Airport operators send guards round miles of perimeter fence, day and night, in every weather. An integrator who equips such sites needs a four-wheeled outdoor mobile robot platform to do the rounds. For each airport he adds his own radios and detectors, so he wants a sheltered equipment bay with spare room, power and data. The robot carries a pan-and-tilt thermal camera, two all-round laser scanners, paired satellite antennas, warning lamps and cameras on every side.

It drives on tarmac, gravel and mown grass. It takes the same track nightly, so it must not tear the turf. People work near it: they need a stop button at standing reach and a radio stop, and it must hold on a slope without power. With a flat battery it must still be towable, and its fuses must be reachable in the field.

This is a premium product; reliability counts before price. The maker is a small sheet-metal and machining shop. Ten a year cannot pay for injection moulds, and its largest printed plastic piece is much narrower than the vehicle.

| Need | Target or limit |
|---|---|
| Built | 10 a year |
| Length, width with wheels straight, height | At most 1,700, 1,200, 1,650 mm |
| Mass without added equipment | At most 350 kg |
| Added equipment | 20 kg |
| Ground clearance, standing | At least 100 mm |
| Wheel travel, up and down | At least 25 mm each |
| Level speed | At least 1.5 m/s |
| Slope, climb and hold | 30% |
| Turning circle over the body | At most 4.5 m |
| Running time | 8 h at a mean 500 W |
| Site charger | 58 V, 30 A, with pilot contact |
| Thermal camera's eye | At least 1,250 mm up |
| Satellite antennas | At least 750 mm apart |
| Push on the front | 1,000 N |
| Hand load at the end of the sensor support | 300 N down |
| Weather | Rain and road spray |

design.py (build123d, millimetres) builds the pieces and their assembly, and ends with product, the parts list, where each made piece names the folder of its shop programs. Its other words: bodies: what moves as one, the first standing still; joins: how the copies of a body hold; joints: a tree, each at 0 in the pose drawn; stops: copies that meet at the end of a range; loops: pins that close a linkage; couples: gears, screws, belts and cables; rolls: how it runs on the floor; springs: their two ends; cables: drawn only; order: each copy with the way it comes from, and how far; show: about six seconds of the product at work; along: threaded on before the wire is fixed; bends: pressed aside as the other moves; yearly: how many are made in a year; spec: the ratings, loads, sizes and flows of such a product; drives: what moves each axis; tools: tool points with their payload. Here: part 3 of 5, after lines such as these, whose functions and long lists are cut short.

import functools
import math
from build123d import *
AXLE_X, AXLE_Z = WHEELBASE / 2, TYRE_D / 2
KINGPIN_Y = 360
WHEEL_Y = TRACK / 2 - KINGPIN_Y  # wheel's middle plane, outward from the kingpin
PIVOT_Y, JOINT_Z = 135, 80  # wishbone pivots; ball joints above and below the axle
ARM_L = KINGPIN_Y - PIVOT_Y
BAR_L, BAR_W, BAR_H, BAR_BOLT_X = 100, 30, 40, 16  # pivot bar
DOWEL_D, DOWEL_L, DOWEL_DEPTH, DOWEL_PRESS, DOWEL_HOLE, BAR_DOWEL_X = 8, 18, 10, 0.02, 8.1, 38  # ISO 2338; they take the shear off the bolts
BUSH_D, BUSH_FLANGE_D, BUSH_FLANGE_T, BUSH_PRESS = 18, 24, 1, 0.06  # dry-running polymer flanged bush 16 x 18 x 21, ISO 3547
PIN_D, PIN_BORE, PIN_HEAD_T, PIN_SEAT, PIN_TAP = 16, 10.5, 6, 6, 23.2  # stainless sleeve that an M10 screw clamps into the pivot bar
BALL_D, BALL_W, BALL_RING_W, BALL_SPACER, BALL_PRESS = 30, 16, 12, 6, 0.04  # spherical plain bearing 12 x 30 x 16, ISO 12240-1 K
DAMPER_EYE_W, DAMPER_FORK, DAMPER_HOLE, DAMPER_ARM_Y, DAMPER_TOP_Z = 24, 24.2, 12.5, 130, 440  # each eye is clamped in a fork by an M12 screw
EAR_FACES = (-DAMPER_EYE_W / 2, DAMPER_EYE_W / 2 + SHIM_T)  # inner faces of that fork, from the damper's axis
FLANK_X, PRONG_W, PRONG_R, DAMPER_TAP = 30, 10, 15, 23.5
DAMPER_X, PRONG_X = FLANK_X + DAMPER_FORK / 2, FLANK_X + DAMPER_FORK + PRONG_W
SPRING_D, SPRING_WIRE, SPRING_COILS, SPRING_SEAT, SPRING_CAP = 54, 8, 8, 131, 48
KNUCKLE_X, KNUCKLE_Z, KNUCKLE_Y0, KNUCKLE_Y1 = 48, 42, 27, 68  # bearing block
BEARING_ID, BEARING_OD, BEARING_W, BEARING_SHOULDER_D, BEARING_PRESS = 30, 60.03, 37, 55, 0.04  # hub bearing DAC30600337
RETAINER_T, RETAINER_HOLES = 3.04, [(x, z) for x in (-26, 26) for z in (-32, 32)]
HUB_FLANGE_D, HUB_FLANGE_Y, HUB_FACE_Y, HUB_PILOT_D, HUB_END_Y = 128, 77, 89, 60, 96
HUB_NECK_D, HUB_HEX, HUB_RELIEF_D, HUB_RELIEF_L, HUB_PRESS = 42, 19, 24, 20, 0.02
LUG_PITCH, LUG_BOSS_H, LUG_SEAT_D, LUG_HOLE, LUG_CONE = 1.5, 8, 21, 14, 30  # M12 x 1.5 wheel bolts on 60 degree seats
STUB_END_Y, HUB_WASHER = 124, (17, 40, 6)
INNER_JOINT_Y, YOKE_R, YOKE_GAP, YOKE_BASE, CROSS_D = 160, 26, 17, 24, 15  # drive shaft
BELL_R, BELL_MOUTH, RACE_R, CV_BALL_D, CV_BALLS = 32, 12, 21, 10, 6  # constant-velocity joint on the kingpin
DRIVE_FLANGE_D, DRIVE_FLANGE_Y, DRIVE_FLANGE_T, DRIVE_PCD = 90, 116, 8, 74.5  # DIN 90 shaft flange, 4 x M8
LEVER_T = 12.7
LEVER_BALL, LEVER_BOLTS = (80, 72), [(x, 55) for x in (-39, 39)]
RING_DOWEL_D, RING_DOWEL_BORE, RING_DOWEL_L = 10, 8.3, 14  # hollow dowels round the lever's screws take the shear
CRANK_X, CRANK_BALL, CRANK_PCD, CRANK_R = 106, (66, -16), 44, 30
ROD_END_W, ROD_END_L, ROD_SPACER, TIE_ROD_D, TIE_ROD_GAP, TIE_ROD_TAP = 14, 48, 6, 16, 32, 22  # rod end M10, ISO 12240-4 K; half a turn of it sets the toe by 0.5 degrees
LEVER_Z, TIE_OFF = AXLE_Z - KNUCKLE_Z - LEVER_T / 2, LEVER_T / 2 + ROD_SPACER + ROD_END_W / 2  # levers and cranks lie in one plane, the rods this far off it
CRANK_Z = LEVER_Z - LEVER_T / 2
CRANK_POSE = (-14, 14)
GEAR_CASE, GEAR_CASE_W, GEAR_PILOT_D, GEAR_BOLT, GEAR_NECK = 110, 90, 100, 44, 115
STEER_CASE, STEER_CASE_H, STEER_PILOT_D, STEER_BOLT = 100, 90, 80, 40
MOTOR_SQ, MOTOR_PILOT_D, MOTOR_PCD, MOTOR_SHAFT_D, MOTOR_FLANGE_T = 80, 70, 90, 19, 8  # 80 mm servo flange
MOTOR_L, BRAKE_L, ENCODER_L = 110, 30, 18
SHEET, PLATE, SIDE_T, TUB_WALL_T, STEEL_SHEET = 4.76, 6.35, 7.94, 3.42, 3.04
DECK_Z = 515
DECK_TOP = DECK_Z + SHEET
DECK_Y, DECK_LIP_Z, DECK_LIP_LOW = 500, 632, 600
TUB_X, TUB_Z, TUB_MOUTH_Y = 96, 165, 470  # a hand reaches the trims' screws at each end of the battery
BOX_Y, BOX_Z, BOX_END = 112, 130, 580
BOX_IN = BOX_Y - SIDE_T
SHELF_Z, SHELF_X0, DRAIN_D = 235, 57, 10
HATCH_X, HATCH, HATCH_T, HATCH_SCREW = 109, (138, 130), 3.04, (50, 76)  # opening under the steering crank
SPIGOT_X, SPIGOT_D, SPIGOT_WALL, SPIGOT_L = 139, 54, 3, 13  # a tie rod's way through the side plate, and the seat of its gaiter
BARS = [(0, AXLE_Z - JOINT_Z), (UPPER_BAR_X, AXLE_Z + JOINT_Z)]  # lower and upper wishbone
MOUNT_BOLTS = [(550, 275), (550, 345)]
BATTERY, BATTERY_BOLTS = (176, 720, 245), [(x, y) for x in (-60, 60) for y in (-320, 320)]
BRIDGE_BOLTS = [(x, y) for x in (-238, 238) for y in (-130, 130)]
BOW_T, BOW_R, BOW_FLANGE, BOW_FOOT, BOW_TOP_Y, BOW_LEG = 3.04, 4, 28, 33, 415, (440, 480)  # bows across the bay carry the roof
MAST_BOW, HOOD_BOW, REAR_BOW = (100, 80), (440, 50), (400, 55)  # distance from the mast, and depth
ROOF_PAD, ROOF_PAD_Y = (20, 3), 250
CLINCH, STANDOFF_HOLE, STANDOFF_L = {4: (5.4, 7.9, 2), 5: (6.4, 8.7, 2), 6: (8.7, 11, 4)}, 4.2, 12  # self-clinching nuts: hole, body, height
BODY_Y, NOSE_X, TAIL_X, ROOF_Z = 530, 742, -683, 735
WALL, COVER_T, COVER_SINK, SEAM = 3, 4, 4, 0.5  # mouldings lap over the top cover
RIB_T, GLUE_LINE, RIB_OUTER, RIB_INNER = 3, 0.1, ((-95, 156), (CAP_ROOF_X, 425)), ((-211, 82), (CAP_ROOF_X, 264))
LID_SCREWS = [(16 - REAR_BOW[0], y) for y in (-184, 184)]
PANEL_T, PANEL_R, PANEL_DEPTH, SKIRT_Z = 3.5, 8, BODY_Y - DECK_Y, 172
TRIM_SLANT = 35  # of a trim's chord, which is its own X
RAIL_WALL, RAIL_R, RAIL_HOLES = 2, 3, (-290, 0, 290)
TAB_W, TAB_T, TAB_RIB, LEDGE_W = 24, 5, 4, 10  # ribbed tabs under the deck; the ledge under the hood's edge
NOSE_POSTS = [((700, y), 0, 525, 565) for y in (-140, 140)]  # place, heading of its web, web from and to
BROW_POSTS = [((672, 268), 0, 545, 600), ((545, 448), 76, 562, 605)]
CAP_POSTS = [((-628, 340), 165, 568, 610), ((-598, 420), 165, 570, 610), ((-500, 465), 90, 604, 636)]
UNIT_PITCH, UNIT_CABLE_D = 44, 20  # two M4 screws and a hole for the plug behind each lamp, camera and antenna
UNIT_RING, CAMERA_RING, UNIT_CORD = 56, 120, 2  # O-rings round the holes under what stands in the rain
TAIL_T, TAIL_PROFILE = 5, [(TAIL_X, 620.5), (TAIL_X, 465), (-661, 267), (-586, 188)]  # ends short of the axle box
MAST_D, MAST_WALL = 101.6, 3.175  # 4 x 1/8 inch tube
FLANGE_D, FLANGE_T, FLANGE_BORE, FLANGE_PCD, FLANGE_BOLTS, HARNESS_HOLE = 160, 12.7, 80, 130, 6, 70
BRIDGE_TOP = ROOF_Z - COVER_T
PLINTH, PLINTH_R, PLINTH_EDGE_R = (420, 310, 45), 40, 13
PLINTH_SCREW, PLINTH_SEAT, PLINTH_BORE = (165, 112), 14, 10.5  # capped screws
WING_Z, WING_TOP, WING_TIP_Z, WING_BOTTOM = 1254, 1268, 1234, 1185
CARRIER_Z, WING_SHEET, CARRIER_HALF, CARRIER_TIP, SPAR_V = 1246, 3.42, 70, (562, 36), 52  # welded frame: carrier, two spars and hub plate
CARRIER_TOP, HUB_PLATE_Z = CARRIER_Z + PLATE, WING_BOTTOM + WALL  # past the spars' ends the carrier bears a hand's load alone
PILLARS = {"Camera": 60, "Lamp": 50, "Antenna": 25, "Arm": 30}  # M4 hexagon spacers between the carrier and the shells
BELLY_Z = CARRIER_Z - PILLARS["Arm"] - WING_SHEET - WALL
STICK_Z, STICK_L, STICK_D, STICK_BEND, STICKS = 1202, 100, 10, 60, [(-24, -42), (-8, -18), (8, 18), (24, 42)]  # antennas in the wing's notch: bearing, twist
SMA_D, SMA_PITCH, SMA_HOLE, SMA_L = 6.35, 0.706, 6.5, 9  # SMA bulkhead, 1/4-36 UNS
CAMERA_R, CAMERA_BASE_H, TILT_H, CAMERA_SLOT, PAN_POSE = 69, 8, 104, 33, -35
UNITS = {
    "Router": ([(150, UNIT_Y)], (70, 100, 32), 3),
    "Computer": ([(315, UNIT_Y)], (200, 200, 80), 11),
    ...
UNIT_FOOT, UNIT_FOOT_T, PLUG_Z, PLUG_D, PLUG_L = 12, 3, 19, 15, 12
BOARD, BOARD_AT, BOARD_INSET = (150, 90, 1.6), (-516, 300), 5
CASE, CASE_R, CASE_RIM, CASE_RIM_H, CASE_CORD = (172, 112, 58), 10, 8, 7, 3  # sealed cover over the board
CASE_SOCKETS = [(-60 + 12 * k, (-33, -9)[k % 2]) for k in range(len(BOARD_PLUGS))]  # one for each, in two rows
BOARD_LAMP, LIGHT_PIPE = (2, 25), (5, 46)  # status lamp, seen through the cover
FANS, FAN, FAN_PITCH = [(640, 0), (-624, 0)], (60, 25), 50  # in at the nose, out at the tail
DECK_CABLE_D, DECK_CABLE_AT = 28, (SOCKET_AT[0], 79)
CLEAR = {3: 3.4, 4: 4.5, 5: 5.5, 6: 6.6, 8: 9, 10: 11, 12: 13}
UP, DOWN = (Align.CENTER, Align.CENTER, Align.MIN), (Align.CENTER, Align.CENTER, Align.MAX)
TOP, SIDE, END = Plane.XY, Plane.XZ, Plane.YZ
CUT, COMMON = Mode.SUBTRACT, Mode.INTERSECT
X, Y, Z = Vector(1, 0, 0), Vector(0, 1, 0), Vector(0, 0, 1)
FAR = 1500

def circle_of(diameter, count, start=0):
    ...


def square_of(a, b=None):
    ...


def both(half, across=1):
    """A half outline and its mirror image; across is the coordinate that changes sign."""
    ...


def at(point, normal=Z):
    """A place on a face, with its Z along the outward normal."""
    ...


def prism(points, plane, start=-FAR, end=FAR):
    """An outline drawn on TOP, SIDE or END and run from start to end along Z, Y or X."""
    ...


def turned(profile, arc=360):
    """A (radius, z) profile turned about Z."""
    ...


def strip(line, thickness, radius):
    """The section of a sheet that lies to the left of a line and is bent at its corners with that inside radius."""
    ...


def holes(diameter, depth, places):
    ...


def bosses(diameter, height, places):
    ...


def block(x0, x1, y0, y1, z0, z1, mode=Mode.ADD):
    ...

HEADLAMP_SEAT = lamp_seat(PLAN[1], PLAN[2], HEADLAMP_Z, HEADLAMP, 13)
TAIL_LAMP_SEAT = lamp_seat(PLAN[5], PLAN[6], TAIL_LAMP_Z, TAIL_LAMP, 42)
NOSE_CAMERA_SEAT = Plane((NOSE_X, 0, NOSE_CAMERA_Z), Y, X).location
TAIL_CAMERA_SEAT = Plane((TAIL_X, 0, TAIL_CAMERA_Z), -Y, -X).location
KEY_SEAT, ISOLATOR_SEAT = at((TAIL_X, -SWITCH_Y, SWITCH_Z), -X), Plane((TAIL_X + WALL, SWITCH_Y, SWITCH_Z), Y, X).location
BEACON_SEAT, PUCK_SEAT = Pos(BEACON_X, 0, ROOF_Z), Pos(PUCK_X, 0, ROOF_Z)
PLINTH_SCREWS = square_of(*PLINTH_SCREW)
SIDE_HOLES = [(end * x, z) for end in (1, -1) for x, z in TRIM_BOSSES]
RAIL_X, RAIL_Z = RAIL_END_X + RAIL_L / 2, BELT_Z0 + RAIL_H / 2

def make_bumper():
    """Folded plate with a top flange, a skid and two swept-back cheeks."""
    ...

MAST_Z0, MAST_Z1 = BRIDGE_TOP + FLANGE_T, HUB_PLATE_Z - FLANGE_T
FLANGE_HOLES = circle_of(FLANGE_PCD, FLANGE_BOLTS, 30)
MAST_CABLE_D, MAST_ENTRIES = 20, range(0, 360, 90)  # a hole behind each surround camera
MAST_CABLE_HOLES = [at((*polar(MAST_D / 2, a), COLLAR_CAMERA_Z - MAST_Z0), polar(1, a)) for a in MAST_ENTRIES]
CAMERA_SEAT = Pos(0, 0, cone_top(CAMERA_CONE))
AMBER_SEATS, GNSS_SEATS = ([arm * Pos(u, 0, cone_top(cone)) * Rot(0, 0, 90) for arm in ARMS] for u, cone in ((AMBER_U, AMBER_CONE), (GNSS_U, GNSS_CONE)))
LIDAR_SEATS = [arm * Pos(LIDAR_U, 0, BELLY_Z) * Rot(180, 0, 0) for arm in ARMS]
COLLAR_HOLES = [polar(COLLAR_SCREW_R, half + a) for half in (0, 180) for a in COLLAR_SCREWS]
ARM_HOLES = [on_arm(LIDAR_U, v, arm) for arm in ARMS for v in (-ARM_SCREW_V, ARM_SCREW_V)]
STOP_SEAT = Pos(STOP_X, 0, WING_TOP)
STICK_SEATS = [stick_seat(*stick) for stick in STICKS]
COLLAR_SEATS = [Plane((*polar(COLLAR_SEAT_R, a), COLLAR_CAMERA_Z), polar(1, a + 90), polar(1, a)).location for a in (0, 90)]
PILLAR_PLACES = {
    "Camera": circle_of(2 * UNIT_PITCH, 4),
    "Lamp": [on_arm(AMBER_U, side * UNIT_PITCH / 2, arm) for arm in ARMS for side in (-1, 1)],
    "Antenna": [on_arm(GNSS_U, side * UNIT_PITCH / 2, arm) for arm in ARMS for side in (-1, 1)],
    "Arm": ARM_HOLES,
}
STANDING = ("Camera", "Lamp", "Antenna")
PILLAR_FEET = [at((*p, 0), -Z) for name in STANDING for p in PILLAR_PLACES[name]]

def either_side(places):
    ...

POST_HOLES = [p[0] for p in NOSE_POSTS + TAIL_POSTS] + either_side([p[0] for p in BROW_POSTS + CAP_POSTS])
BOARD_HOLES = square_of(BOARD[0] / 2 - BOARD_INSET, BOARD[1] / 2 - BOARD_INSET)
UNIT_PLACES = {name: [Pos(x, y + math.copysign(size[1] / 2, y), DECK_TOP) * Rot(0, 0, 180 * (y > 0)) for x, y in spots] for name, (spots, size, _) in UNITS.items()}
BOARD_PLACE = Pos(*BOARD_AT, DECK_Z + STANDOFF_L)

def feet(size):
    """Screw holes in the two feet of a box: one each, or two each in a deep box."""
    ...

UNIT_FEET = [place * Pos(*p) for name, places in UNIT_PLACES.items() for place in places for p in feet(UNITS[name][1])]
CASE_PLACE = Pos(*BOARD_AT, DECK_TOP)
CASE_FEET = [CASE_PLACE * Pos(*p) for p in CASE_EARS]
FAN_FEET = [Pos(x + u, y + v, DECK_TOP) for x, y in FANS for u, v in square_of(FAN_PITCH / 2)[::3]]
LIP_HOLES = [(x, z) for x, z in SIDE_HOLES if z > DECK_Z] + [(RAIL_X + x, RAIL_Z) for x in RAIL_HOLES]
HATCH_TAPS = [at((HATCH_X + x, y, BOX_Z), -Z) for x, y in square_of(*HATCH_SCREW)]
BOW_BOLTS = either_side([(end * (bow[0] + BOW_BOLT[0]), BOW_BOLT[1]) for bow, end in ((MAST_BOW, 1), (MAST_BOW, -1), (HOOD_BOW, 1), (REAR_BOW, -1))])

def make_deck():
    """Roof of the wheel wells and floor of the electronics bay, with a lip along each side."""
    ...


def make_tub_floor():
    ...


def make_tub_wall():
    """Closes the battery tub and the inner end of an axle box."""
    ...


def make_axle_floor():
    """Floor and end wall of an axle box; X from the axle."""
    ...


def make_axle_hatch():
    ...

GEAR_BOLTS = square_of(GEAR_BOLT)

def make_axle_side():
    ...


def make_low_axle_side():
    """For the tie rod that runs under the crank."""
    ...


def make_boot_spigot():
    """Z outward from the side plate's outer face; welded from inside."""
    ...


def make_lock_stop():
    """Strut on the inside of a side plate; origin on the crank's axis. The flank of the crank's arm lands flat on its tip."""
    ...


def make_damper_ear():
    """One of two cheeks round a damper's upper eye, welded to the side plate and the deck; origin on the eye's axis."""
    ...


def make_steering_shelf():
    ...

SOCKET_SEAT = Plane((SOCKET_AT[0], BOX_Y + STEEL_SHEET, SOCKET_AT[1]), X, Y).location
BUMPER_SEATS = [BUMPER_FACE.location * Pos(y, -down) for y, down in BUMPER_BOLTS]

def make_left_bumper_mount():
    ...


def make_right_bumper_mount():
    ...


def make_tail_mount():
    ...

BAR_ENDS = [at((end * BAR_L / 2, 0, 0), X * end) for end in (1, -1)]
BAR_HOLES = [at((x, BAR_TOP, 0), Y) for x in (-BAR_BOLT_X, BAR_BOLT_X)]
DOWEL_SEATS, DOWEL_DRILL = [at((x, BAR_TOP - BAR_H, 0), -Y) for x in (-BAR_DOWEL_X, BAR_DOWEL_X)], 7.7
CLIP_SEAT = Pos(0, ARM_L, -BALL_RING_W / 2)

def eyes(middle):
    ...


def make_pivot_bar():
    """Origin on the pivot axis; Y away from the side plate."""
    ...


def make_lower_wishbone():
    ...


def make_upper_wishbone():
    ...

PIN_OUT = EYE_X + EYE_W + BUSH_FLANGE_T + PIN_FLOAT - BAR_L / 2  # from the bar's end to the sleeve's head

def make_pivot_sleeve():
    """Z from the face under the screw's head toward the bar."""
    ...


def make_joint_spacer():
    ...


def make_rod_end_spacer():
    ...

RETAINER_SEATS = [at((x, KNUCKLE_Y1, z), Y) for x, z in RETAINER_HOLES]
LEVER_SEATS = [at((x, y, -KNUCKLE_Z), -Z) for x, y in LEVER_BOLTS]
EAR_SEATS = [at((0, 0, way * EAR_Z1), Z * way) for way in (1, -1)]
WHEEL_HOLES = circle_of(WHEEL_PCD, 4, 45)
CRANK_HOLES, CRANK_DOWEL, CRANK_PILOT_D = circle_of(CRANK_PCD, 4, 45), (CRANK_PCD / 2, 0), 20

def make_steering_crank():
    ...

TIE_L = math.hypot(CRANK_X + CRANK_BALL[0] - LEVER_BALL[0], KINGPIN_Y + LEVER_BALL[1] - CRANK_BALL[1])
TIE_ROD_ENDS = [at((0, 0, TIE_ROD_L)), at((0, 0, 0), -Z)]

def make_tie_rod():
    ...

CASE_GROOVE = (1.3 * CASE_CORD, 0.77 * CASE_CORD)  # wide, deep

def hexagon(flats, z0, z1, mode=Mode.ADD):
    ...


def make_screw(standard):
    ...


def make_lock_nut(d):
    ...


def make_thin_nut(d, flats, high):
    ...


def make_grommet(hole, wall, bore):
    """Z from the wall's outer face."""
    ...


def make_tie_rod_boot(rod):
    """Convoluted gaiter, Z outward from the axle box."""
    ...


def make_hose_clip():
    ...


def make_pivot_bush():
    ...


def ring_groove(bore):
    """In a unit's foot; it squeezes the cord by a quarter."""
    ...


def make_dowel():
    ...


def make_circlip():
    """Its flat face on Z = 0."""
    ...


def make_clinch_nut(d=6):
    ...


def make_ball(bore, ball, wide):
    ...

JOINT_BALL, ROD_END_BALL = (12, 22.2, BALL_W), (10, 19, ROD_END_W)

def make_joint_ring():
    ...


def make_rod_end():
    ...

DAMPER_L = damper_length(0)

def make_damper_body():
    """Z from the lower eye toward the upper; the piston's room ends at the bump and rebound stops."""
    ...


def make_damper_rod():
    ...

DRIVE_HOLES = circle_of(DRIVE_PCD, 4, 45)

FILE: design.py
def make_shaft_boot():
    """Gaiter from the shaft over the bell of the outer joint; drawn straight"""
    crests = [(35, -16), (29, -23), (31, -30), (22, -37), (26, -44), (16, -51), (19, -58), (12, -64)]
    with BuildPart() as part:
        add(turned([(0, 0), (BELL_R + 3, 0), *crests, (12, -72), (0, -72)]))
        add(turned([(0, -23), *[(r - 3, z) for r, z in crests[1:]], (9, -72), (0, -72)]), mode=CUT)
        Sphere(BELL_R + 0.2, mode=CUT)
    return part.part


def make_stub_axle():
    """With the bell of the constant-velocity joint."""
    ring, hex_end, reach = KNUCKLE_Y1 - BEARING_W, HUB_END_Y - HUB_RELIEF_L, 42
    with BuildPart() as track:
        with BuildSketch(), Locations((RACE_R, 0)):
            Circle(CV_BALL_D / 2 + 1.1)
        revolve(axis=Axis.Y, revolution_arc=2 * reach)
    with BuildPart() as part:
        Sphere(BELL_R)
        block(-FAR, FAR, -FAR, FAR, -BELL_MOUTH, ring - 4, COMMON)
        add(turned([(0, 0), (20, 0), (20, ring), (8, ring), (8, STUB_END_Y - 1), (7, STUB_END_Y), (0, STUB_END_Y)]))
        hexagon(HUB_HEX - 0.12, ring, hex_end)
        Sphere(RACE_R + 0.05, mode=CUT)
        with PolarLocations(0, CV_BALLS):
            add(track.part.rotate(Axis.Y, -reach), mode=CUT)
    return part.part


MOTOR_HOLES, MOTOR_PLUGS = circle_of(MOTOR_PCD, 4, 45), [(0, MOTOR_SQ / 2, -70), (0, MOTOR_SQ / 2, -96)]
SHAFT_OUT, KEY_W, KEY_OUT = 30, 6, 2.5  # DIN 6885 key 6 x 6


def make_motor_housing():
    """Origin on the flange, the shaft toward +Z."""
    with BuildPart() as part:
        block(-MOTOR_SQ / 2, MOTOR_SQ / 2, -MOTOR_SQ / 2, MOTOR_SQ / 2, -MOTOR_L, 0)
        holes(76, MOTOR_L, [(*p, -MOTOR_FLANGE_T) for p in circle_of(152, 4, 45)])
        bosses(MOTOR_PILOT_D, 3, [(0, 0, 0)])
        bosses(PLUG_D, PLUG_L, [at(p, Y) for p in MOTOR_PLUGS])
        holes(70, MOTOR_L - 24, [(0, 0, -12)])
        holes(MOTOR_SHAFT_D + 0.06, MOTOR_L + 3, [(0, 0, 3)])
        holes(CLEAR[6], MOTOR_FLANGE_T, [(*p, 0) for p in MOTOR_HOLES])
    return part.part


def make_motor_stator():
    return turned([(21, -84), (25, -84), (25, -95, 4), (33, -95, 4), (33, -84), (35, -84), (35, -26), (33, -26), (33, -15, 4), (25, -15, 4), (25, -26), (21, -26)])


def make_motor_rotor():
    r, end = MOTOR_SHAFT_D / 2, -MOTOR_L - BRAKE_L
    core = [(r, -12.1), (14, -12.1), (14, -26), (20.5, -26), (20.5, -84), (14, -84), (14, 12.1 - MOTOR_L), (r, 12.1 - MOTOR_L)]
    brake_disc = [(r, -MOTOR_L - 3), (28, -MOTOR_L - 3), (28, -MOTOR_L - 7), (r, -MOTOR_L - 7)]
    with BuildPart() as part:
        add(turned([(0, SHAFT_OUT), (r, SHAFT_OUT), *core, *brake_disc, (r, end + 1), (4, end + 1), (4, end - 10), (0, end - 10)]))
        block(0, r + KEY_OUT, -KEY_W / 2, KEY_W / 2, 6, SHAFT_OUT - 2)
    return part.part


def make_motor_brake():
    return turned([(30, -MOTOR_L), (37, -MOTOR_L), (37, -MOTOR_L - BRAKE_L), (10, -MOTOR_L - BRAKE_L), (10, -MOTOR_L - 7.3), (30, -MOTOR_L - 7.3)])


def make_motor_encoder():
    z = -MOTOR_L - BRAKE_L
    return turned([(4.2, z), (28, z), (28, z - ENCODER_L, 3), (0, z - ENCODER_L), (0, z - 11), (4.2, z - 11)])


GEAR_INPUT = Plane((-GEAR_NECK, -GEAR_CASE_W / 2, 0), Y, X).location  # the motor's face on a wheel reducer
STEER_INPUT = Pos(0, 0, STEER_CASE_H) * Rot(180, 0, 0)
GEAR_OUT, STEER_OUT = DRIVE_FLANGE_Y - BOX_IN, CRANK_Z + LEVER_T - SHELF_Z - PLATE
GEAR_TAPS = [at((x, 0, z), Y) for x, z in GEAR_BOLTS]
STEER_TAPS = [at((*p, 0), -Z) for p in square_of(STEER_BOLT)]
OUTPUT_TAPS, CRANK_TAPS = [at((*p, GEAR_OUT)) for p in DRIVE_HOLES], [at((*p, STEER_OUT), -Z) for p in CRANK_HOLES]
CRANK_DOWEL_SEAT = at((*CRANK_DOWEL, STEER_OUT), -Z)
INPUT_L = GEAR_NECK - 26


def motor_taps(face):
    return [face * at((*p, 0), -Z) for p in MOTOR_HOLES]


def input_side(face, length):
    """The motor's pilot, its screws and the room of the input shaft."""
    holes(MOTOR_PILOT_D + 0.06, 4, [face * Rot(180, 0, 0)])
    holes(6, 14, motor_taps(face))
    with Locations(face):
        add(input_shaft(length + 1, 0.05), mode=CUT)


def input_shaft(length, play=0):
    return turned([(0, 4), (16 + play, 4), (16 + play, 14 - play), (22 + play, 14 - play), (22 + play, 24 + play), (16 + play, 24 + play), (16 + play, length), (0, length)])


def make_reducer_input(length):
    with BuildPart() as part:
        add(input_shaft(length))
        Cylinder(MOTOR_SHAFT_D / 2, SHAFT_OUT + 2, align=UP, mode=CUT)
        block(0, MOTOR_SHAFT_D / 2 + KEY_OUT + 0.3, -KEY_W / 2, KEY_W / 2, 0, SHAFT_OUT + 2, CUT)
    return part.part


def gear_output(play=0):
    r = DRIVE_FLANGE_D / 2 + play
    return turned([(0, GEAR_OUT), (r, GEAR_OUT), (r, -4 - play), (25 + play, -4 - play), (25 + play, -12 + play), (40 + play, -12 + play), (40 + play, -24 - play), (25 + play, -24 - play), (25 + play, -80 - play), (0, -80 - play)])


def make_reducer_case():
    """Planetary stages in the neck, a bevel pair in the case. Origin on the mounting face, Y toward the wheel."""
    with BuildPart() as part:
        add(prism([(*p, 8) for p in both([(GEAR_CASE / 2, GEAR_CASE / 2), (-GEAR_CASE / 2, GEAR_CASE / 2)])], SIDE, -GEAR_CASE_W, 0))
        bosses(GEAR_PILOT_D, 5, [at((0, 0, 0), Y)])
        with Locations(GEAR_INPUT):
            Box(MOTOR_SQ, MOTOR_SQ, 18, align=UP)
            Cylinder(39, GEAR_NECK - GEAR_CASE / 2, align=UP)
        with Locations(Rot(-90, 0, 0)):
            add(gear_output(0.05), mode=CUT)
        input_side(GEAR_INPUT, INPUT_L + 4)
        holes(8, 16, GEAR_TAPS)
    return part.part


def make_reducer_output():
    with BuildPart() as part:
        add(gear_output())
        holes(47.05, 2.5, [(0, 0, GEAR_OUT)])
        holes(8, 14, OUTPUT_TAPS)
    return part.part


def steer_output(play=0):
    return turned([(0, STEER_OUT), (CRANK_R + play, STEER_OUT), (CRANK_R + play, 18 - play), (42 + play, 18 - play), (42 + play, 32 + play), (0, 32 + play)])


STEER_INPUT_L = STEER_CASE_H - 22


def make_steering_reducer_case():
    with BuildPart() as part:
        add(prism([(*p, 8) for p in both([(STEER_CASE / 2, STEER_CASE / 2), (-STEER_CASE / 2, STEER_CASE / 2)])], TOP, 0, 36))
        Cylinder(44, STEER_CASE_H, align=UP)
        with Locations(STEER_INPUT):
            Box(MOTOR_SQ, MOTOR_SQ, 18, align=UP)
        bosses(STEER_PILOT_D, 5, [(0, 0, -5)])
        add(steer_output(0.05), mode=CUT)
        input_side(STEER_INPUT, STEER_INPUT_L + 1)
        holes(8, 16, STEER_TAPS)
    return part.part


def make_steering_reducer_output():
    with BuildPart() as part:
        add(steer_output())
        bosses(CRANK_PILOT_D, 4, [(0, 0, STEER_OUT - 4)])
        holes(8, 14, CRANK_TAPS)
        holes(DOWEL_D - DOWEL_PRESS, DOWEL_DEPTH + 1, [CRANK_DOWEL_SEAT])
        holes(33, 11, [(0, 0, 32)])  # the planets run round the input
    return part.part


BATTERY_POSTS = [(-45, -300), (-45, -240), (45, 300), (45, 240), (-45, -190)]  # plus, minus, charging, CAN, charge interlock
BATTERY_TAPS = [at((*p, 0), -Z) for p in BATTERY_BOLTS]


def make_battery():
    with BuildPart() as part:
        Box(*BATTERY, align=UP)
        fillet(part.edges().filter_by(Axis.Z), 8)
        bosses(22, PLUG_L, [(*p, BATTERY[2]) for p in BATTERY_POSTS])
        for y in (-150, 150):  # handles
            add(prism(strip([(-50, BATTERY[2]), (-50, BATTERY[2] + 30), (50, BATTERY[2] + 30), (50, BATTERY[2])], 6, 8), SIDE, y - 10, y + 10))
        holes(8, 16, BATTERY_TAPS)
    return part.part


def plugs(size, count):
    """Where the plugs stand on a box's face."""
    pitch = min(size[0] / count, 26)
    return [((k - (count - 1) / 2) * pitch, size[1] / 2, PLUG_Z) for k in range(count)]


def make_box(size, count, fins=False, spare=False):
    wide, deep, high = size
    with BuildPart() as part:
        Box(*size, align=UP)
        fillet(part.edges().filter_by(Axis.Z), 4)
        if fins:
            with Locations((0, 0, high)), GridLocations(12, 0, wide // 12 - 1, 1):
                Box(8, deep, 10, align=DOWN, mode=CUT)
        Box(wide + 2 * UNIT_FOOT, deep - 10, UNIT_FOOT_T, align=UP)
        holes(CLEAR[4], UNIT_FOOT_T, [(*p, UNIT_FOOT_T) for p in feet(size)])
        bosses(PLUG_D, PLUG_L, [at(p, Y) for p in plugs(size, count)])
        if spare:  # an outlet for added equipment, on the outer side
            bosses(PLUG_D, PLUG_L, [at((0, -deep / 2, PLUG_Z), -Y)])
    return part.part


ISOLATOR, ISOLATOR_NECK = (50, 40), 10
ISOLATOR_POSTS = [Pos(side * 13, 0, ISOLATOR[1]) for side in (-1, 1)]


def make_isolator():
    """Z from the inside of its panel; the neck stands out through a nut and takes the key."""
    with BuildPart() as part:
        Cylinder(ISOLATOR[0] / 2, ISOLATOR[1], align=UP)
        Cylinder(11, ISOLATOR_NECK, align=DOWN)
        holes(12, ISOLATOR_NECK, [(0, 0, 0)])
        bosses(PLUG_D, PLUG_L, ISOLATOR_POSTS)
    return part.part


def make_fan():
    wide, high = FAN
    with BuildPart() as part:
        Box(wide, wide, high, align=UP)
        fillet(part.edges().filter_by(Axis.Z), 4)
        holes(wide - 4, high - 4, [(0, 0, high)])
        with BuildSketch():  # the guard
            Circle(wide / 2 - 4)
            with GridLocations(7, 7, 7, 1):
                Rectangle(1.5, wide, mode=CUT)
        extrude(amount=4, mode=CUT)
        Cylinder(12, high - 2, align=UP)
        for k in range(7):
            with Locations(Rot(0, 0, 360 * k / 7) * Pos(18, 0, 14) * Rot(40, 0, 0)):
                Box(17, 14, 1.2)
        holes(CLEAR[4], high, [(*p, high) for p in square_of(FAN_PITCH / 2)])
    return part.part


SWITCH_NECK, SWITCH_L, STOP_PLUG = 14, 45, at((10, 0, -34), X)


def panel_switch(head):
    """A 22 mm switch: contact block, threaded neck and head."""
    return turned([(0, -SWITCH_L), (10, -SWITCH_L), (10, -SWITCH_NECK), (11, -SWITCH_NECK), (11, 0), *head])


def make_stop_button():
    return panel_switch([(15, 0), (15, 8), (10, 8), (10, 16), (20, 16), (20, 26, 6), (0, 28)])


def make_key_switch():
    with BuildPart() as part:
        add(panel_switch([(14, 0), (14, 4, 2), (0, 4)]))
        block(-4, 4, -1, 1, -8, 4, CUT)
    return part.part


def unit_taps(pitch=UNIT_PITCH):
    return [at((x * pitch / 2, 0, 0), -Z) for x in (-1, 1)]


UNIT_TAP = 8


def round_unit(profile, pitch=UNIT_PITCH, sealed=True):
    with BuildPart() as part:
        add(turned([(0, 0), *profile]))
        holes(4, UNIT_TAP, unit_taps(pitch))
        if sealed:
            ring_groove(UNIT_RING)
    return part.part


def flat_unit(wide, high, deep, radius, pitch=None):
    with BuildPart() as part:
        with BuildSketch():
            RectangleRounded(wide, high, radius)
        extrude(amount=deep)
        fillet(part.faces().sort_by(Axis.Z)[-1].edges(), min(radius / 2, 2))
        if pitch:
            holes(4, UNIT_TAP, unit_taps(pitch))
    return part.part


LAMP_BACK = 10


def make_lamp_housing(size):
    return flat_unit(size[0] - 3, size[1] - 3, LAMP_BACK, 9, 2 * UNIT_PITCH)


def make_lamp_pod(wide, high):
    with BuildPart() as part:
        add(flat_unit(wide, high, 8, 5))
        with Locations((0, 0, 8)), GridLocations(wide / 2 - 3, high / 2 - 3, 2, 2):
            Sphere(14, arc_size1=45, align=UP)
    return part.part


def make_beacon():
    with BuildPart() as part:
        with BuildSketch(), PolarLocations(45, 3):
            SlotOverall(26, 18)
        extrude(amount=4)
        add(round_unit([(48, 0), (48, 6), (44, 8), *[p for z in (16, 24, 32, 40) for p in ((44, z), (43, z + 2), (44, z + 4))], (43, 66, 17), (0, 66)]))
        ring_groove(UNIT_RING)
    return part.part


def make_puck():
    return round_unit([(51, 0), (48, 48, 12), (0, 48)])


STICK_OFF = 0.2  # its flat foot stands on the hollow wall by its rim

def make_stick_antenna():
    """Its stud along -Z; the rod is set at its knuckle."""
    with BuildPart() as part:
        Cylinder(SMA_D / 2, SMA_L, align=DOWN)
        Cylinder(STICK_D / 2, 12, align=UP)
        with Locations(Pos(0, 0, 12) * Rot(0, STICK_BEND, 0)):
            Sphere(STICK_D / 2 + 0.5)
            add(turned([(0, 0), (STICK_D / 2 - 0.2, 0), (4, STICK_L - 12, 3), (0, STICK_L - 12)]))
    return part.part


def make_gnss_antenna():
    return round_unit([(44, 0), (62, 4, 20), (77, 14, 3), (40, 31, 90), (0, 31)])


def make_amber_lamp():
    with BuildPart() as part:
        add(round_unit([(53, 0), (48, 13, 6), (0, 13)]))
        with Locations((0, 0, 13)), PolarLocations(38, 12):
            Box(24, 2, 2, align=DOWN, mode=CUT)
    return part.part


def make_lidar_body():
    with BuildPart() as part:
        add(round_unit([(42, 0), (42, 10), (36, 10), (36, 36), (42, 36), (42, 58, 2), (0, 58)]))
        with Locations((0, 0, 58)), PolarLocations(36, 20):
            Box(20, 4, 12, align=DOWN, mode=CUT)
        with Locations((0, 0, 7)), PolarLocations(42, 20):
            Box(8, 4, 7, align=DOWN, mode=CUT)
    return part.part


def make_nose_camera():
    return round_unit([(38, 0), (38, 4), (34, 6), (26, 19, 22), (0, 22)])


def make_surround_camera():
    return round_unit([(18, 0), (18, 13, 2), (9, 13), (7, 19, 5), (0, 20)], UNIT_PITCH / 2, False)


def make_tail_camera():
    with BuildPart() as part:
        add(flat_unit(140, 70, 22, 6, UNIT_PITCH))
        add(flat_unit(64, 60, 36, 6))
        add(turned([(0, 30), (15, 30), (13, 42, 4), (0, 43)]))
        holes(4, UNIT_TAP, unit_taps())
    return part.part


def make_charging_socket():
    with BuildPart() as part:
        add(flat_unit(60, 60, 9, 8, UNIT_PITCH))
        add(turned([(0, 9), (23, 9), (23, 26), (26, 26), (26, 36, 3), (0, 36)]))
        holes(5, 2, [(*p, 36) for p in circle_of(30, 6)])
    return part.part


CAMERA_TAPS = [at((*p, 0), -Z) for p in circle_of(2 * UNIT_PITCH, 4)]
WINDOW_X = 50


def make_camera_base():
    with BuildPart() as part:
        add(turned([(0, 0), (79, 0), (77, CAMERA_BASE_H + 1), (20, CAMERA_BASE_H + 1), (20, 18), (28, 18), (28, 24), (0, 24)]))
        holes(4, UNIT_TAP, CAMERA_TAPS)
        ring_groove(CAMERA_RING)
    return part.part


def make_camera_yoke():
    z = CAMERA_BASE_H + 1.1
    with BuildPart() as part:
        add(turned([(20.05, z), (76.5, z), (CAMERA_R, 42, 90), (CAMERA_R, TILT_H + CAMERA_R, CAMERA_R - 0.5), (0, TILT_H + CAMERA_R), (0, 24.1), (28.1, 24.1), (28.1, 17.9), (20.05, 17.9)]))
        with Locations((0, 0, TILT_H)):
            Cylinder(CAMERA_R + 1, 2 * CAMERA_SLOT, rotation=(90, 0, 0), mode=CUT)
            Cylinder(8.05, 2 * CAMERA_SLOT + 24, rotation=(90, 0, 0), mode=CUT)
        holes(2 * CAMERA_SLOT - 2, 20, [at((CAMERA_R + 9, 0, TILT_H / 2), X)])  # scoop for the view downward
    return part.part


def camera_window_room():
    return prism([(*p, 22) for p in both([(23, 40), (23, -40)], 0)], END, WINDOW_X)


def make_camera_head():
    with BuildPart() as part:
        Sphere(CAMERA_R, rotation=(90, 0, 0))
        Box(FAR, 2 * CAMERA_SLOT - 1, FAR, mode=COMMON)
        Cylinder(8, 2 * CAMERA_SLOT + 23.8, rotation=(90, 0, 0))
        add(camera_window_room(), mode=CUT)
    return part.part


def make_camera_window():
    with BuildPart() as part:
        Sphere(CAMERA_R - 1)
        add(camera_window_room(), mode=COMMON)
        holes(26, 6, [at((CAMERA_R, 0, 0), X)])
    return part.part


# ======== Where everything stands ========

AXLES = {"front": Pos(AXLE_X, 0, 0), "rear": Rot(0, 0, 180) * Pos(AXLE_X, 0, 0)}  # X toward that end of the robot
CORNERS = {"front left": (0, 1), "front right": (0, -1), "rear right": (1, 1), "rear left": (1, -1)}  # axle, side of that axle
OUTWARD, FLIP = Rot(-90, 0, 0), Rot(180, 0, 0)  # OUTWARD lays a piece's Z along Y


def steer_angle(crank, side):
    """The angle of a wheel for an angle of its axle's crank."""
    ball = Vector(CRANK_X, -side * KINGPIN_Y) + Vector(CRANK_BALL[0], side * CRANK_BALL[1]).rotate(Axis.Z, crank)
    lever = math.hypot(*LEVER_BALL)
    spread = math.acos((lever**2 + ball.length**2 - TIE_L**2) / (2 * lever * ball.length))
    return math.degrees(math.atan2(ball.Y, ball.X) + side * (spread - math.atan2(LEVER_BALL[1], LEVER_BALL[0])))


SHELVES = [axle * Pos(CRANK_X, 0, SHELF_Z + PLATE) for axle in AXLES.values()]
CRANKS = [axle * Pos(CRANK_X, 0, CRANK_Z) * Rot(0, 0, angle) for axle, angle in zip(AXLES.values(), CRANK_POSE)]


class Corner:
    """The places of one wheel station. In most of them Y points outward; what is the same above and below is turned over for the other side."""

    def __init__(self, end, side):
        axle = list(AXLES.values())[end]
        over, about = Rot(90 - 90 * side, 0, 0), Rot(0, 0, 90 - 90 * side)
        kingpin = axle * Pos(0, side * KINGPIN_Y, AXLE_Z) * Rot(0, 0, steer_angle(CRANK_POSE[end], side))
        pivot = lambda x, z: axle * Pos(x, side * PIVOT_Y, z)
        self.side, self.axle = side, axle
        self.plate = axle * Pos(0, side * (BOX_Y - SIDE_T / 2), 0)
        self.gear = axle * Pos(0, side * BOX_IN, AXLE_Z) * over
        self.motor = self.gear * GEAR_INPUT * Rot(0, 0, 90 - 90 * side)
        self.bars = [pivot(x, z) * over for x, z in BARS]
        self.lower, self.upper = pivot(0, BARS[0][1]) * about, pivot(0, BARS[1][1]) * over
        self.inner, self.outer = (axle * Pos(0, side * y, AXLE_Z) * about * OUTWARD for y in (INNER_JOINT_Y, KINGPIN_Y))
        self.knuckle = kingpin * about
        self.hub = self.knuckle * OUTWARD
        self.lever = kingpin * Pos(0, 0, LEVER_Z - AXLE_Z) * over
        self.lever_ball = self.lever * Pos(*LEVER_BALL, TIE_OFF)
        self.crank_ball = CRANKS[end] * Pos(0, 0, LEVER_T / 2) * over * Pos(*CRANK_BALL, TIE_OFF)
        self.tie = Plane(self.crank_ball.position, self.lever_ball.position - self.crank_ball.position, Z).location
        self.stop = axle * Pos(CRANK_X, 0, CRANK_Z + LEVER_T - SIDE_T / 2) * over
        self.spigot = axle * Plane((SPIGOT_X, side * BOX_Y, LEVER_Z + side * TIE_OFF), X, Y * side).location
        self.ears = [pivot(DAMPER_X + face + k * SIDE_T / 2, DAMPER_TOP_Z) * about for k, face in zip((-1, 1), EAR_FACES)]
        lean = math.degrees(math.atan2(DAMPER_ARM_Y, DAMPER_TOP_Z - BARS[0][1]))
        self.damper = axle * Pos(DAMPER_X, side * (PIVOT_Y + DAMPER_ARM_Y), BARS[0][1]) * Rot(side * lean, 0, 0)
        self.out, self.end = way(self.gear, Y), way(axle, X)


def way(place, direction=Z):
    return (place * Pos(direction)).position - place.position


def lifted(places, height):
    return [place * Pos(0, 0, height) for place in places]


def within(frames, places):
    return [frame * place for frame in frames for place in places]


def behind(seats, wall, pitch=UNIT_PITCH):
    """Places for the screws that hold a lamp, camera or antenna from behind its wall."""
    return lifted(within(seats, unit_taps(pitch)), wall)


def other_side(seat):
    return Plane((seat.origin.X, -seat.origin.Y, seat.origin.Z), (-seat.x_dir.X, seat.x_dir.Y, 0), (seat.z_dir.X, -seat.z_dir.Y, 0)).location


def sideways(spots, y):
    """On both sides of the robot, facing outward."""
    return [at((x, side * y, z), Y * side) for side in (1, -1) for x, z in spots]


STATIONS = [Corner(*corner) for corner in CORNERS.values()]
each = lambda places: [place for c in STATIONS for place in places(c)]
HERE = [Location()]
ENDS = [Location(), Rot(0, 0, 180)]
MOTORS = each(lambda c: [c.motor]) + [shelf * STEER_INPUT * Rot(0, 0, 90) for shelf in SHELVES]
STEER_OUTPUTS = [shelf * Rot(0, 0, angle) for shelf, angle in zip(SHELVES, CRANK_POSE)]
BALL_PLACES = each(lambda c: [c.lower * Pos(0, ARM_L), c.upper * Pos(0, ARM_L)])
HEADLAMPS, TAIL_LAMPS = ([seat.location, other_side(seat)] for seat in (HEADLAMP_SEAT, TAIL_LAMP_SEAT))
lenses = lambda lamps, spots: [lamp * Pos(side * x, y, LAMP_BACK) for lamp, side in zip(lamps, (1, -1)) for x, y in spots]
PAN = CAMERA_SEAT * Rot(0, 0, PAN_POSE)
TILT = PAN * Pos(0, 0, TILT_H)
SURROUND = within(ENDS, COLLAR_SEATS)
MOUNT_PLACES = sideways(MOUNT_BOLTS, BOX_Y + STEEL_SHEET) + sideways([(-x, z) for x, z in MOUNT_BOLTS], BOX_Y + STEEL_SHEET)
UNDER_TABS = [p[0] for p in NOSE_POSTS] + either_side([p[0] for p in BROW_POSTS + CAP_POSTS[:2]])
BATTERY_PLACE = Pos(0, 0, TUB_Z + SHEET)
PIVOT_HEADS = lifted(each(lambda c: within(c.bars, BAR_ENDS)), PIN_OUT + PIN_HEAD_T)
ROD_BALLS = each(lambda c: [c.crank_ball, c.lever_ball])
LEVER_FEET, WASHER_M8 = each(lambda c: within([c.knuckle], LEVER_SEATS)), (8.4, 16, 1.6)
SIDE_PLATES, BOOTS = {"Axle side": STATIONS[::2], "Low axle side": STATIONS[1::2]}, {"Left tie rod boot": STATIONS[::3], "Right tie rod boot": STATIONS[1:3]}
SOCKET_PLACES = [CASE_PLACE * Pos(*p, CASE[2]) for p in CASE_SOCKETS]

PLACES = {
    "Tub floor": HERE, "Tub wall": ENDS, "Axle floor": list(AXLES.values()), **{name: [c.plate for c in corners] for name, corners in SIDE_PLATES.items()},
    "Boot spigot": each(lambda c: [c.spigot]), "Lock stop": each(lambda c: [c.stop]), "Damper ear": each(lambda c: c.ears),
    "Steering shelf": [axle * Pos(0, 0, SHELF_Z) for axle in AXLES.values()], "Deck": HERE,
    "Left bumper mount": HERE, "Right bumper mount": HERE, "Tail mount": HERE, "Bumper": HERE,
    "Mount bolt": MOUNT_PLACES, "Mount nut": [p * Pos(0, 0, -STEEL_SHEET - SIDE_T) * FLIP for p in MOUNT_PLACES],
    "Bumper screw": BUMPER_SEATS, "Bumper nut": [p * Pos(0, 0, -2 * STEEL_SHEET) * FLIP for p in BUMPER_SEATS],
    "Reducer case": each(lambda c: [c.gear]), "Reducer output": each(lambda c: [c.gear * OUTWARD]), "Reducer input": MOTORS[:4],
    "Reducer screw": each(lambda c: lifted(within([c.gear], GEAR_TAPS), SIDE_T)),
    **{f"Motor {piece}": MOTORS for piece in ("housing", "stator", "rotor", "brake", "encoder")},
    "Motor screw": lifted([p for motor in MOTORS for p in motor_taps(motor)], MOTOR_FLANGE_T),
    "Steering reducer case": SHELVES, "Steering reducer input": MOTORS[4:],
    "Steering reducer output": STEER_OUTPUTS, "Crank dowel": lifted(within(STEER_OUTPUTS, [CRANK_DOWEL_SEAT]), -DOWEL_DEPTH),
    "Shelf screw": lifted(within(SHELVES, STEER_TAPS), PLATE),
    "Steering crank": CRANKS, "Crank screw": within(CRANKS, [at((*p, 0), -Z) for p in CRANK_HOLES]),
    "Tie rod": each(lambda c: [c.tie * Pos(TIE_ROD_GAP, 0) * Rot(0, 90, 0)]),
    "Rod end": each(lambda c: [c.tie, c.tie * Pos(TIE_L, 0) * Rot(0, 0, 180)]),
    **{name: [c.spigot for c in corners] for name, corners in BOOTS.items()}, "Boot clip": each(lambda c: lifted([c.spigot], 2.5)),
    "Axle hatch": [axle * Pos(HATCH_X, 0, BOX_Z - HATCH_T) for axle in AXLES.values()], "Hatch screw": lifted(within(AXLES.values(), HATCH_TAPS), HATCH_T),
    "Deck grommet": [Pos(*DECK_CABLE_AT, DECK_TOP)], "Mast grommet": within([Pos(0, 0, MAST_Z0)], MAST_CABLE_HOLES),
    "Harness grommet": [at((0, 0, BRIDGE_TOP - PLATE), -Z)], "Carrier grommet": [Pos(0, 0, CARRIER_TOP)],
    "Rod end ball": ROD_BALLS,
    "Rod end nut": each(lambda c: within([c.tie * Pos(TIE_ROD_GAP, 0) * Rot(0, 90, 0)], TIE_ROD_ENDS[::-1])),
    "Rod end spacer": lifted(ROD_BALLS, -ROD_END_W / 2 - ROD_SPACER), "Rod end screw": lifted(ROD_BALLS, ROD_END_W / 2),
    "Pivot bar": each(lambda c: c.bars), "Bar bolt": each(lambda c: within(c.bars, BAR_HOLES)),
    "Bar nut": [p * Pos(0, 0, -BAR_H - SIDE_T) * FLIP for p in each(lambda c: within(c.bars, BAR_HOLES))],
    "Bar dowel": lifted(each(lambda c: within(c.bars, DOWEL_SEATS)), -DOWEL_DEPTH),
    "Lower wishbone": each(lambda c: [c.lower]), "Upper wishbone": each(lambda c: [c.upper]),
    "Pivot bush": each(lambda c: within(c.bars, [eye * Pos(0, 0, BUSH_FLANGE_T) * FLIP for eye in eyes(0)])),
    "Pivot sleeve": [head * FLIP for head in PIVOT_HEADS], "Pivot screw": PIVOT_HEADS,
    "Joint ring": BALL_PLACES, "Joint ball": BALL_PLACES, "Joint circlip": each(lambda c: within([c.lower, c.upper], [CLIP_SEAT])),
    "Joint spacer": each(lambda c: within([c.knuckle], EAR_SEATS[::-1])),
    "Joint screw": lifted(each(lambda c: within([c.knuckle], EAR_SEATS[::-1])), BALL_SPACER + BALL_W),
    "Damper body": each(lambda c: [c.damper]), "Damper rod": each(lambda c: [c.damper]), "Coil spring": each(lambda c: [c.damper * Pos(0, 0, SPRING_SEAT)]),
    "Damper screw": each(lambda c: [c.damper * at((DAMPER_FORK / 2 + PRONG_W, 0, 0), X)]),
    "Damper shim": each(lambda c: [c.damper * at((DAMPER_EYE_W / 2, 0, DAMPER_L), X)]),
    "Damper bolt": each(lambda c: [c.damper * at((EAR_FACES[1] + SIDE_T, 0, DAMPER_L), X)]),
    "Damper nut": each(lambda c: [c.damper * at((EAR_FACES[0] - SIDE_T, 0, DAMPER_L), -X)]),
    "Knuckle": each(lambda c: [c.knuckle]),
    **{f"Bearing {ring} ring": each(lambda c: [c.hub * Pos(0, 0, KNUCKLE_Y1 - BEARING_W)]) for ring in ("outer", "inner")},
    "Bearing retainer": each(lambda c: [c.hub * Pos(0, 0, KNUCKLE_Y1)]),
    "Retainer screw": lifted(each(lambda c: within([c.knuckle], RETAINER_SEATS)), RETAINER_T),
    "Steering lever": each(lambda c: [c.lever]), "Lever dowel": lifted(LEVER_FEET, -RING_DOWEL_L / 2),
    "Lever washer": lifted(LEVER_FEET, LEVER_T), "Lever screw": lifted(LEVER_FEET, LEVER_T + WASHER_M8[2]),
    "Wheel hub": each(lambda c: [c.hub]), "Axle washer": each(lambda c: [c.hub * Pos(0, 0, HUB_END_Y)]), "Axle nut": each(lambda c: [c.hub * Pos(0, 0, HUB_END_Y + HUB_WASHER[2])]),
    "Shaft flange": each(lambda c: [c.inner]), "Shaft cross": each(lambda c: [c.inner]), "Shaft sleeve": each(lambda c: [c.inner]),
    "Shaft spline": each(lambda c: [c.outer]), "Shaft boot": each(lambda c: [c.outer]), "Stub axle": each(lambda c: [c.hub]),
    "Shaft screw": each(lambda c: [c.inner * Pos(*p, DRIVE_FLANGE_Y + DRIVE_FLANGE_T - INNER_JOINT_Y) for p in DRIVE_HOLES]),
    "Rim": each(lambda c: [c.hub * Pos(0, 0, WHEEL_Y)]), "Tyre": each(lambda c: [c.hub * Pos(0, 0, WHEEL_Y) * Rot(90 - 90 * c.out.Y, 0, 0)]),
    "Wheel bolt": each(lambda c: [c.hub * Pos(*p, HUB_FACE_Y + LUG_BOSS_H) for p in WHEEL_HOLES]),
    "Battery": [BATTERY_PLACE], "Battery screw": lifted(within([BATTERY_PLACE], BATTERY_TAPS), SHEET),
    **UNIT_PLACES, "Box screw": lifted(UNIT_FEET, UNIT_FOOT_T),
    "Fan": [Pos(*p, DECK_TOP) for p in FANS], "Fan screw": lifted(FAN_FEET, FAN[1]),
    "Vehicle board": [BOARD_PLACE], "Board standoff": [BOARD_PLACE * Pos(*p, -STANDOFF_L) for p in BOARD_HOLES], "Board screw": [BOARD_PLACE * Pos(*p, BOARD[2]) for p in BOARD_HOLES],
    "Board cover": [CASE_PLACE], "Cover ring": lifted([CASE_PLACE], CASE_GROOVE[1] / 2), "Cover screw": lifted(CASE_FEET, CASE_RIM_H),
    "Light pipe": [CASE_PLACE * Pos(*BOARD_LAMP, CASE[2])], "Board socket nut": [p * FLIP for p in lifted(SOCKET_PLACES, -WALL)],
    "CAN socket": SOCKET_PLACES[:1], "Board socket": SOCKET_PLACES[1:-1], "Supply socket": SOCKET_PLACES[-1:],
    "Stop button": [STOP_SEAT], "Key switch": [KEY_SEAT], "Isolator": [ISOLATOR_SEAT], "Switch nut": [p * FLIP for p in lifted([STOP_SEAT, KEY_SEAT, ISOLATOR_SEAT], -WALL)],
    "Charging socket": [SOCKET_SEAT], "Socket screw": behind([SOCKET_SEAT], STEEL_SHEET),
    "Belt rail": [Pos(RAIL_X, side * (DECK_Y + PANEL_DEPTH / 2), RAIL_Z) * turn for side, turn in zip((1, -1), ENDS)],
    "Rail screw": [p * FLIP for p in sideways(LIP_HOLES[-len(RAIL_HOLES):], DECK_Y - SHEET)],
    "Left side panel": [Pos(0, DECK_Y, 0) * OUTWARD], "Right side panel": [Pos(0, -DECK_Y, 0) * Rot(90, 0, 0)],
    "Trim screw": [p * FLIP for p in sideways(SIDE_HOLES, DECK_Y - SHEET)],
    **{f"{side} {piece}": HERE for side in ("Left", "Right") for piece in ("lamp corner", "chin corner", "tail cap", "tail corner")},
    **{f"{side} {which} trim": [Rot(0, -end * TRIM_SLANT, 0)] for side in ("Left", "Right") for which, end in (("front", 1), ("rear", -1))},
    "Top cover": HERE, "Roof hatch": HERE, "Front fascia": HERE, "Chin": HERE, "Rear fascia": HERE, "Tail panel": HERE,
    "Roof rib": [Pos(0, 0, ROOF_Z + GLUE_LINE), Pos(0, 0, ROOF_Z + GLUE_LINE + RIB_T) * FLIP],
    "Roof hatch screw": [Pos(*p, ROOF_Z + GLUE_LINE + RIB_T) for p in LID_SCREWS], "Roof hatch nut": [at((*p, BRIDGE_TOP - BOW_T), -Z) for p in LID_SCREWS],
    "Mast bow": ENDS, "Hood bow": HERE, "Rear bow": ENDS[1:], "Bow screw": [Pos(*p, DECK_TOP + BOW_T) for p in BOW_BOLTS],
    "Roof pad": [at((*p, BRIDGE_TOP - PLATE), -Z) for p in square_of(MAST_BOW[0] - BOW_FLANGE / 2, ROOF_PAD_Y)],
    "Post insert": [at((*p, DECK_TOP), -Z) for p in POST_HOLES],
    "Post screw": [at((*p, DECK_Z - TAB_T * (p in UNDER_TABS)), -Z) for p in POST_HOLES],
    "Headlamp": HEADLAMPS, "Headlamp pod": lenses(HEADLAMPS, [(2, 10), (62, 10)]), "Headlamp strip": lenses(HEADLAMPS, [(2, -26)]), "Corner lamp": lenses(HEADLAMPS, [(-62, 0)]),
    "Headlamp screw": behind(HEADLAMPS, WALL, 2 * UNIT_PITCH),
    "Tail lamp": TAIL_LAMPS, "Tail lens": lenses(TAIL_LAMPS, [(-34, 0), (34, 0)]), "Tail lamp screw": behind(TAIL_LAMPS, WALL, 2 * UNIT_PITCH),
    "Nose camera": [NOSE_CAMERA_SEAT], "Nose camera screw": behind([NOSE_CAMERA_SEAT], WALL),
    "Tail camera": [TAIL_CAMERA_SEAT], "Tail camera screw": behind([TAIL_CAMERA_SEAT], TAIL_T),
    "Beacon": [BEACON_SEAT], "Radio antenna": [PUCK_SEAT], "Roof screw": behind([BEACON_SEAT, PUCK_SEAT], COVER_T),
    "Mast bridge": HERE, "Bridge screw": [Pos(*p, DECK_TOP + PLATE) for p in BRIDGE_BOLTS], "Bridge nut": [at((*p, DECK_Z), -Z) for p in BRIDGE_BOLTS + BOW_BOLTS],
    "Mast tube": [Pos(0, 0, MAST_Z0)], "Mast flange": [Pos(0, 0, BRIDGE_TOP), Pos(0, 0, MAST_Z1)],
    "Mast screw": [Pos(*p, MAST_Z0) for p in FLANGE_HOLES], "Mast nut": [at((*p, BRIDGE_TOP - PLATE), -Z) for p in FLANGE_HOLES],
    "Plinth half": [Pos(0, 0, ROOF_Z) * end for end in ENDS], "Plinth screw": [Pos(*p, ROOF_Z + PLINTH_SEAT) for p in PLINTH_SCREWS],
    "Plinth cap": [Pos(*p, ROOF_Z + PLINTH[2]) for p in PLINTH_SCREWS],
    "Wing carrier": [Pos(0, 0, CARRIER_Z)], "Carrier screw": [at((*p, MAST_Z1), -Z) for p in FLANGE_HOLES], "Carrier nut": [Pos(*p, HUB_PLATE_Z + SHEET) for p in FLANGE_HOLES],
    "Front spar": HERE, "Rear spar": HERE, "Hub plate": [Pos(0, 0, HUB_PLATE_Z)], "Pillar nut": [Pos(*p, CARRIER_TOP) for p in ARM_HOLES],
    "Wing top": HERE, "Wing bottom": HERE, "Arm screw": [at((*p, BELLY_Z), -Z) for p in ARM_HOLES],
    **{f"{name} pillar": [Pos(*p, CARRIER_TOP if name in STANDING else CARRIER_Z - length) for p in PILLAR_PLACES[name]] for name, length in PILLARS.items()},
    "Pillar screw": within([Pos(0, 0, CARRIER_Z)], PILLAR_FEET),
    "Collar half": ENDS, "Collar screw": [at((*p, WING_BOTTOM - WALL), -Z) for p in COLLAR_HOLES],
    "Surround camera": SURROUND, "Surround camera screw": behind(SURROUND, WALL, UNIT_PITCH / 2),
    "Amber lamp": AMBER_SEATS, "GNSS antenna": GNSS_SEATS,
    "Lidar body": LIDAR_SEATS, "Lidar window": lifted(LIDAR_SEATS, 10), "Lidar screw": behind(LIDAR_SEATS, WALL + WING_SHEET),
    "Lidar plate": lifted(LIDAR_SEATS, -WALL - WING_SHEET),
    "Stick antenna": lifted(STICK_SEATS, STICK_OFF), "Antenna nut": [seat * Pos(0, 0, -WALL) * FLIP for seat in STICK_SEATS],
    "Unit ring": lifted([BEACON_SEAT, PUCK_SEAT, NOSE_CAMERA_SEAT, *AMBER_SEATS, *GNSS_SEATS, *LIDAR_SEATS], 0.375 * UNIT_CORD), "Camera ring": lifted([CAMERA_SEAT], 0.375 * UNIT_CORD),
    "Camera base": [CAMERA_SEAT], "Camera yoke": [PAN], "Camera head": [TILT], "Camera window": [TILT],
}

SCREWS = {  # those in tapped metal are set with medium thread locker
    "ISO4762 M3x6": ["Board screw"],
    "ISO4762 M4x8": ["Box screw"],
    "ISO4762 M4x10": ["Socket screw", "Headlamp screw", "Tail lamp screw", "Nose camera screw", "Tail camera screw", "Roof screw", "Surround camera screw"],
    "ISO4762 M4x12": ["Collar screw", "Cover screw", "Lidar screw", "Pillar screw"],
    "ISO4762 M4x30": ["Fan screw"],
    "ISO4762 M5x20": ["Post screw"],
    "ISO4762 M5x25": ["Plinth screw"],
    "ISO4762 M6x16": ["Bridge screw", "Bow screw"],
    "ISO4762 M6x20": ["Motor screw"],
    "ISO4762 M6x25": ["Mast screw", "Carrier screw"],
    "ISO4762 M8x20": ["Reducer screw", "Shelf screw", "Shaft screw"],
    "ISO4762 M8x25": ["Crank screw", "Mount bolt"],
    "ISO4762 M8x35": ["Lever screw"],
    "ISO4762 M10x30": ["Rod end screw"],
    "ISO4762 M10x50": ["Pivot screw"],
    "ISO4762 M10x65": ["Bar bolt"],
    "ISO4762 M12x40": ["Joint screw"],
    "ISO4762 M12x55": ["Damper screw"],
    "ISO4762 M12x60": ["Damper bolt"],
    "ISO7380 M4x8": ["Hatch screw"],
    "ISO7380 M4x12": ["Arm screw"],
    "ISO7380 M5x12": ["Retainer screw"],
    "ISO7380 M5x16": ["Roof hatch screw"],
    "ISO7380 M6x12": ["Bumper screw"],
    "ISO7380 M8x20": ["Battery screw"],
    "TAPPING 4.8x13": ["Rail screw"],
    "TAPPING 4.8x22": ["Trim screw"],
}
STANDARD = {name: standard for standard, names in SCREWS.items() for name in names}


def copies(name, piece=None):
    """A piece at each of its places; a screw is drawn from its standard."""
    piece = piece or make_screw(STANDARD[name])
    return [place * piece for place in PLACES[name]]


def deck_box(name, fins=False, spare=False):
    return copies(name, make_box(*UNITS[name][1:], fins, spare))


if __name__ == "__main__":
    assembly = Compound(children=[
        *copies("Tub floor", make_tub_floor()),  # Tub floor
        *copies("Tub wall", make_tub_wall()),  # Tub wall
        *copies("Axle floor", make_axle_floor()),  # Axle floor
        *copies("Axle side", make_axle_side()),  # Axle side
        *copies("Low axle side", make_low_axle_side()),  # Low axle side
        *copies("Boot spigot", make_boot_spigot()),  # Boot spigot
        *copies("Lock stop", make_lock_stop()),  # Lock stop
        *copies("Damper ear", make_damper_ear()),  # Damper ear
        *copies("Steering shelf", make_steering_shelf()),  # Steering shelf
        *copies("Deck", make_deck()),  # Deck
        *copies("Left bumper mount", make_left_bumper_mount()),  # Left bumper mount
        *copies("Right bumper mount", make_right_bumper_mount()),  # Right bumper mount
        *copies("Tail mount", make_tail_mount()),  # Tail mount
        *copies("Bumper", make_bumper()),  # Bumper
        *copies("Mount bolt"),  # Mount bolt
        *copies("Mount nut", make_lock_nut(8)),  # Mount nut
        *copies("Bumper screw"),  # Bumper screw
        *copies("Bumper nut", make_clinch_nut()),  # Bumper nut
        *copies("Reducer case", make_reducer_case()),  # Reducer case
        *copies("Reducer output", make_reducer_output()),  # Reducer output
        *copies("Reducer input", make_reducer_input(INPUT_L)),  # Reducer input
        *copies("Reducer screw"),  # Reducer screw
        *copies("Motor housing", make_motor_housing()),  # Motor housing
        *copies("Motor stator", make_motor_stator()),  # Motor stator
        *copies("Motor rotor", make_motor_rotor()),  # Motor rotor
        *copies("Motor brake", make_motor_brake()),  # Motor brake
        *copies("Motor encoder", make_motor_encoder()),  # Motor encoder
        *copies("Motor screw"),  # Motor screw
        *copies("Steering reducer case", make_steering_reducer_case()),  # Steering reducer case
        *copies("Steering reducer input", make_reducer_input(STEER_INPUT_L)),  # Steering reducer input
        *copies("Steering reducer output", make_steering_reducer_output()),  # Steering reducer output
        *copies("Crank dowel", make_dowel()),  # Crank dowel
        *copies("Shelf screw"),  # Shelf screw
        *copies("Steering crank", make_steering_crank()),  # Steering crank
        *copies("Crank screw"),  # Crank screw

        *copies("Tie rod", make_tie_rod()),  # Tie rod
        *copies("Rod end", make_rod_end()),  # Rod end
        *copies("Left tie rod boot", make_tie_rod_boot(STATIONS[0].spigot.inverse() * STATIONS[0].tie)),  # Left tie rod boot
        *copies("Right tie rod boot", make_tie_rod_boot(STATIONS[1].spigot.inverse() * STATIONS[1].tie)),  # Right tie rod boot
        *copies("Boot clip", make_hose_clip()),  # Boot clip
        *copies("Axle hatch", make_axle_hatch()),  # Axle hatch
        *copies("Hatch screw"),  # Hatch screw
        *copies("Deck grommet", make_grommet(DECK_CABLE_D, SHEET, DECK_CABLE_D - 4)),  # Deck grommet
        *copies("Mast grommet", make_grommet(MAST_CABLE_D, MAST_WALL + 1.3, MAST_CABLE_D - 4)),  # Mast grommet
        *copies("Harness grommet", make_grommet(HARNESS_HOLE, PLATE, HARNESS_HOLE - 6)),  # Harness grommet
        *copies("Carrier grommet", make_grommet(HARNESS_HOLE, PLATE, HARNESS_HOLE - 6)),  # Carrier grommet
        *copies("Rod end ball", make_ball(*ROD_END_BALL)),  # Rod end ball
        *copies("Rod end nut", make_thin_nut(10, 16, 5)),  # Rod end nut
        *copies("Rod end spacer", make_rod_end_spacer()),  # Rod end spacer
        *copies("Rod end screw"),  # Rod end screw
        *copies("Pivot bar", make_pivot_bar()),  # Pivot bar
        *copies("Bar bolt"),  # Bar bolt
        *copies("Bar nut", make_lock_nut(10)),  # Bar nut
        *copies("Bar dowel", make_dowel()),  # Bar dowel
        *copies("Lower wishbone", make_lower_wishbone()),  # Lower wishbone
        *copies("Upper wishbone", make_upper_wishbone()),  # Upper wishbone
        *copies("Pivot bush", make_pivot_bush()),  # Pivot bush
        *copies("Pivot sleeve", make_pivot_sleeve()),  # Pivot sleeve
        *copies("Pivot screw"),  # Pivot screw
        *copies("Joint ring", make_joint_ring()),  # Joint ring
        *copies("Joint ball", make_ball(*JOINT_BALL)),  # Joint ball
        *copies("Joint circlip", make_circlip()),  # Joint circlip
        *copies("Joint spacer", make_joint_spacer()),  # Joint spacer
        *copies("Joint screw"),  # Joint screw
        *copies("Damper body", make_damper_body()),  # Damper body
        *copies("Damper rod", make_damper_rod()),  # Damper rod
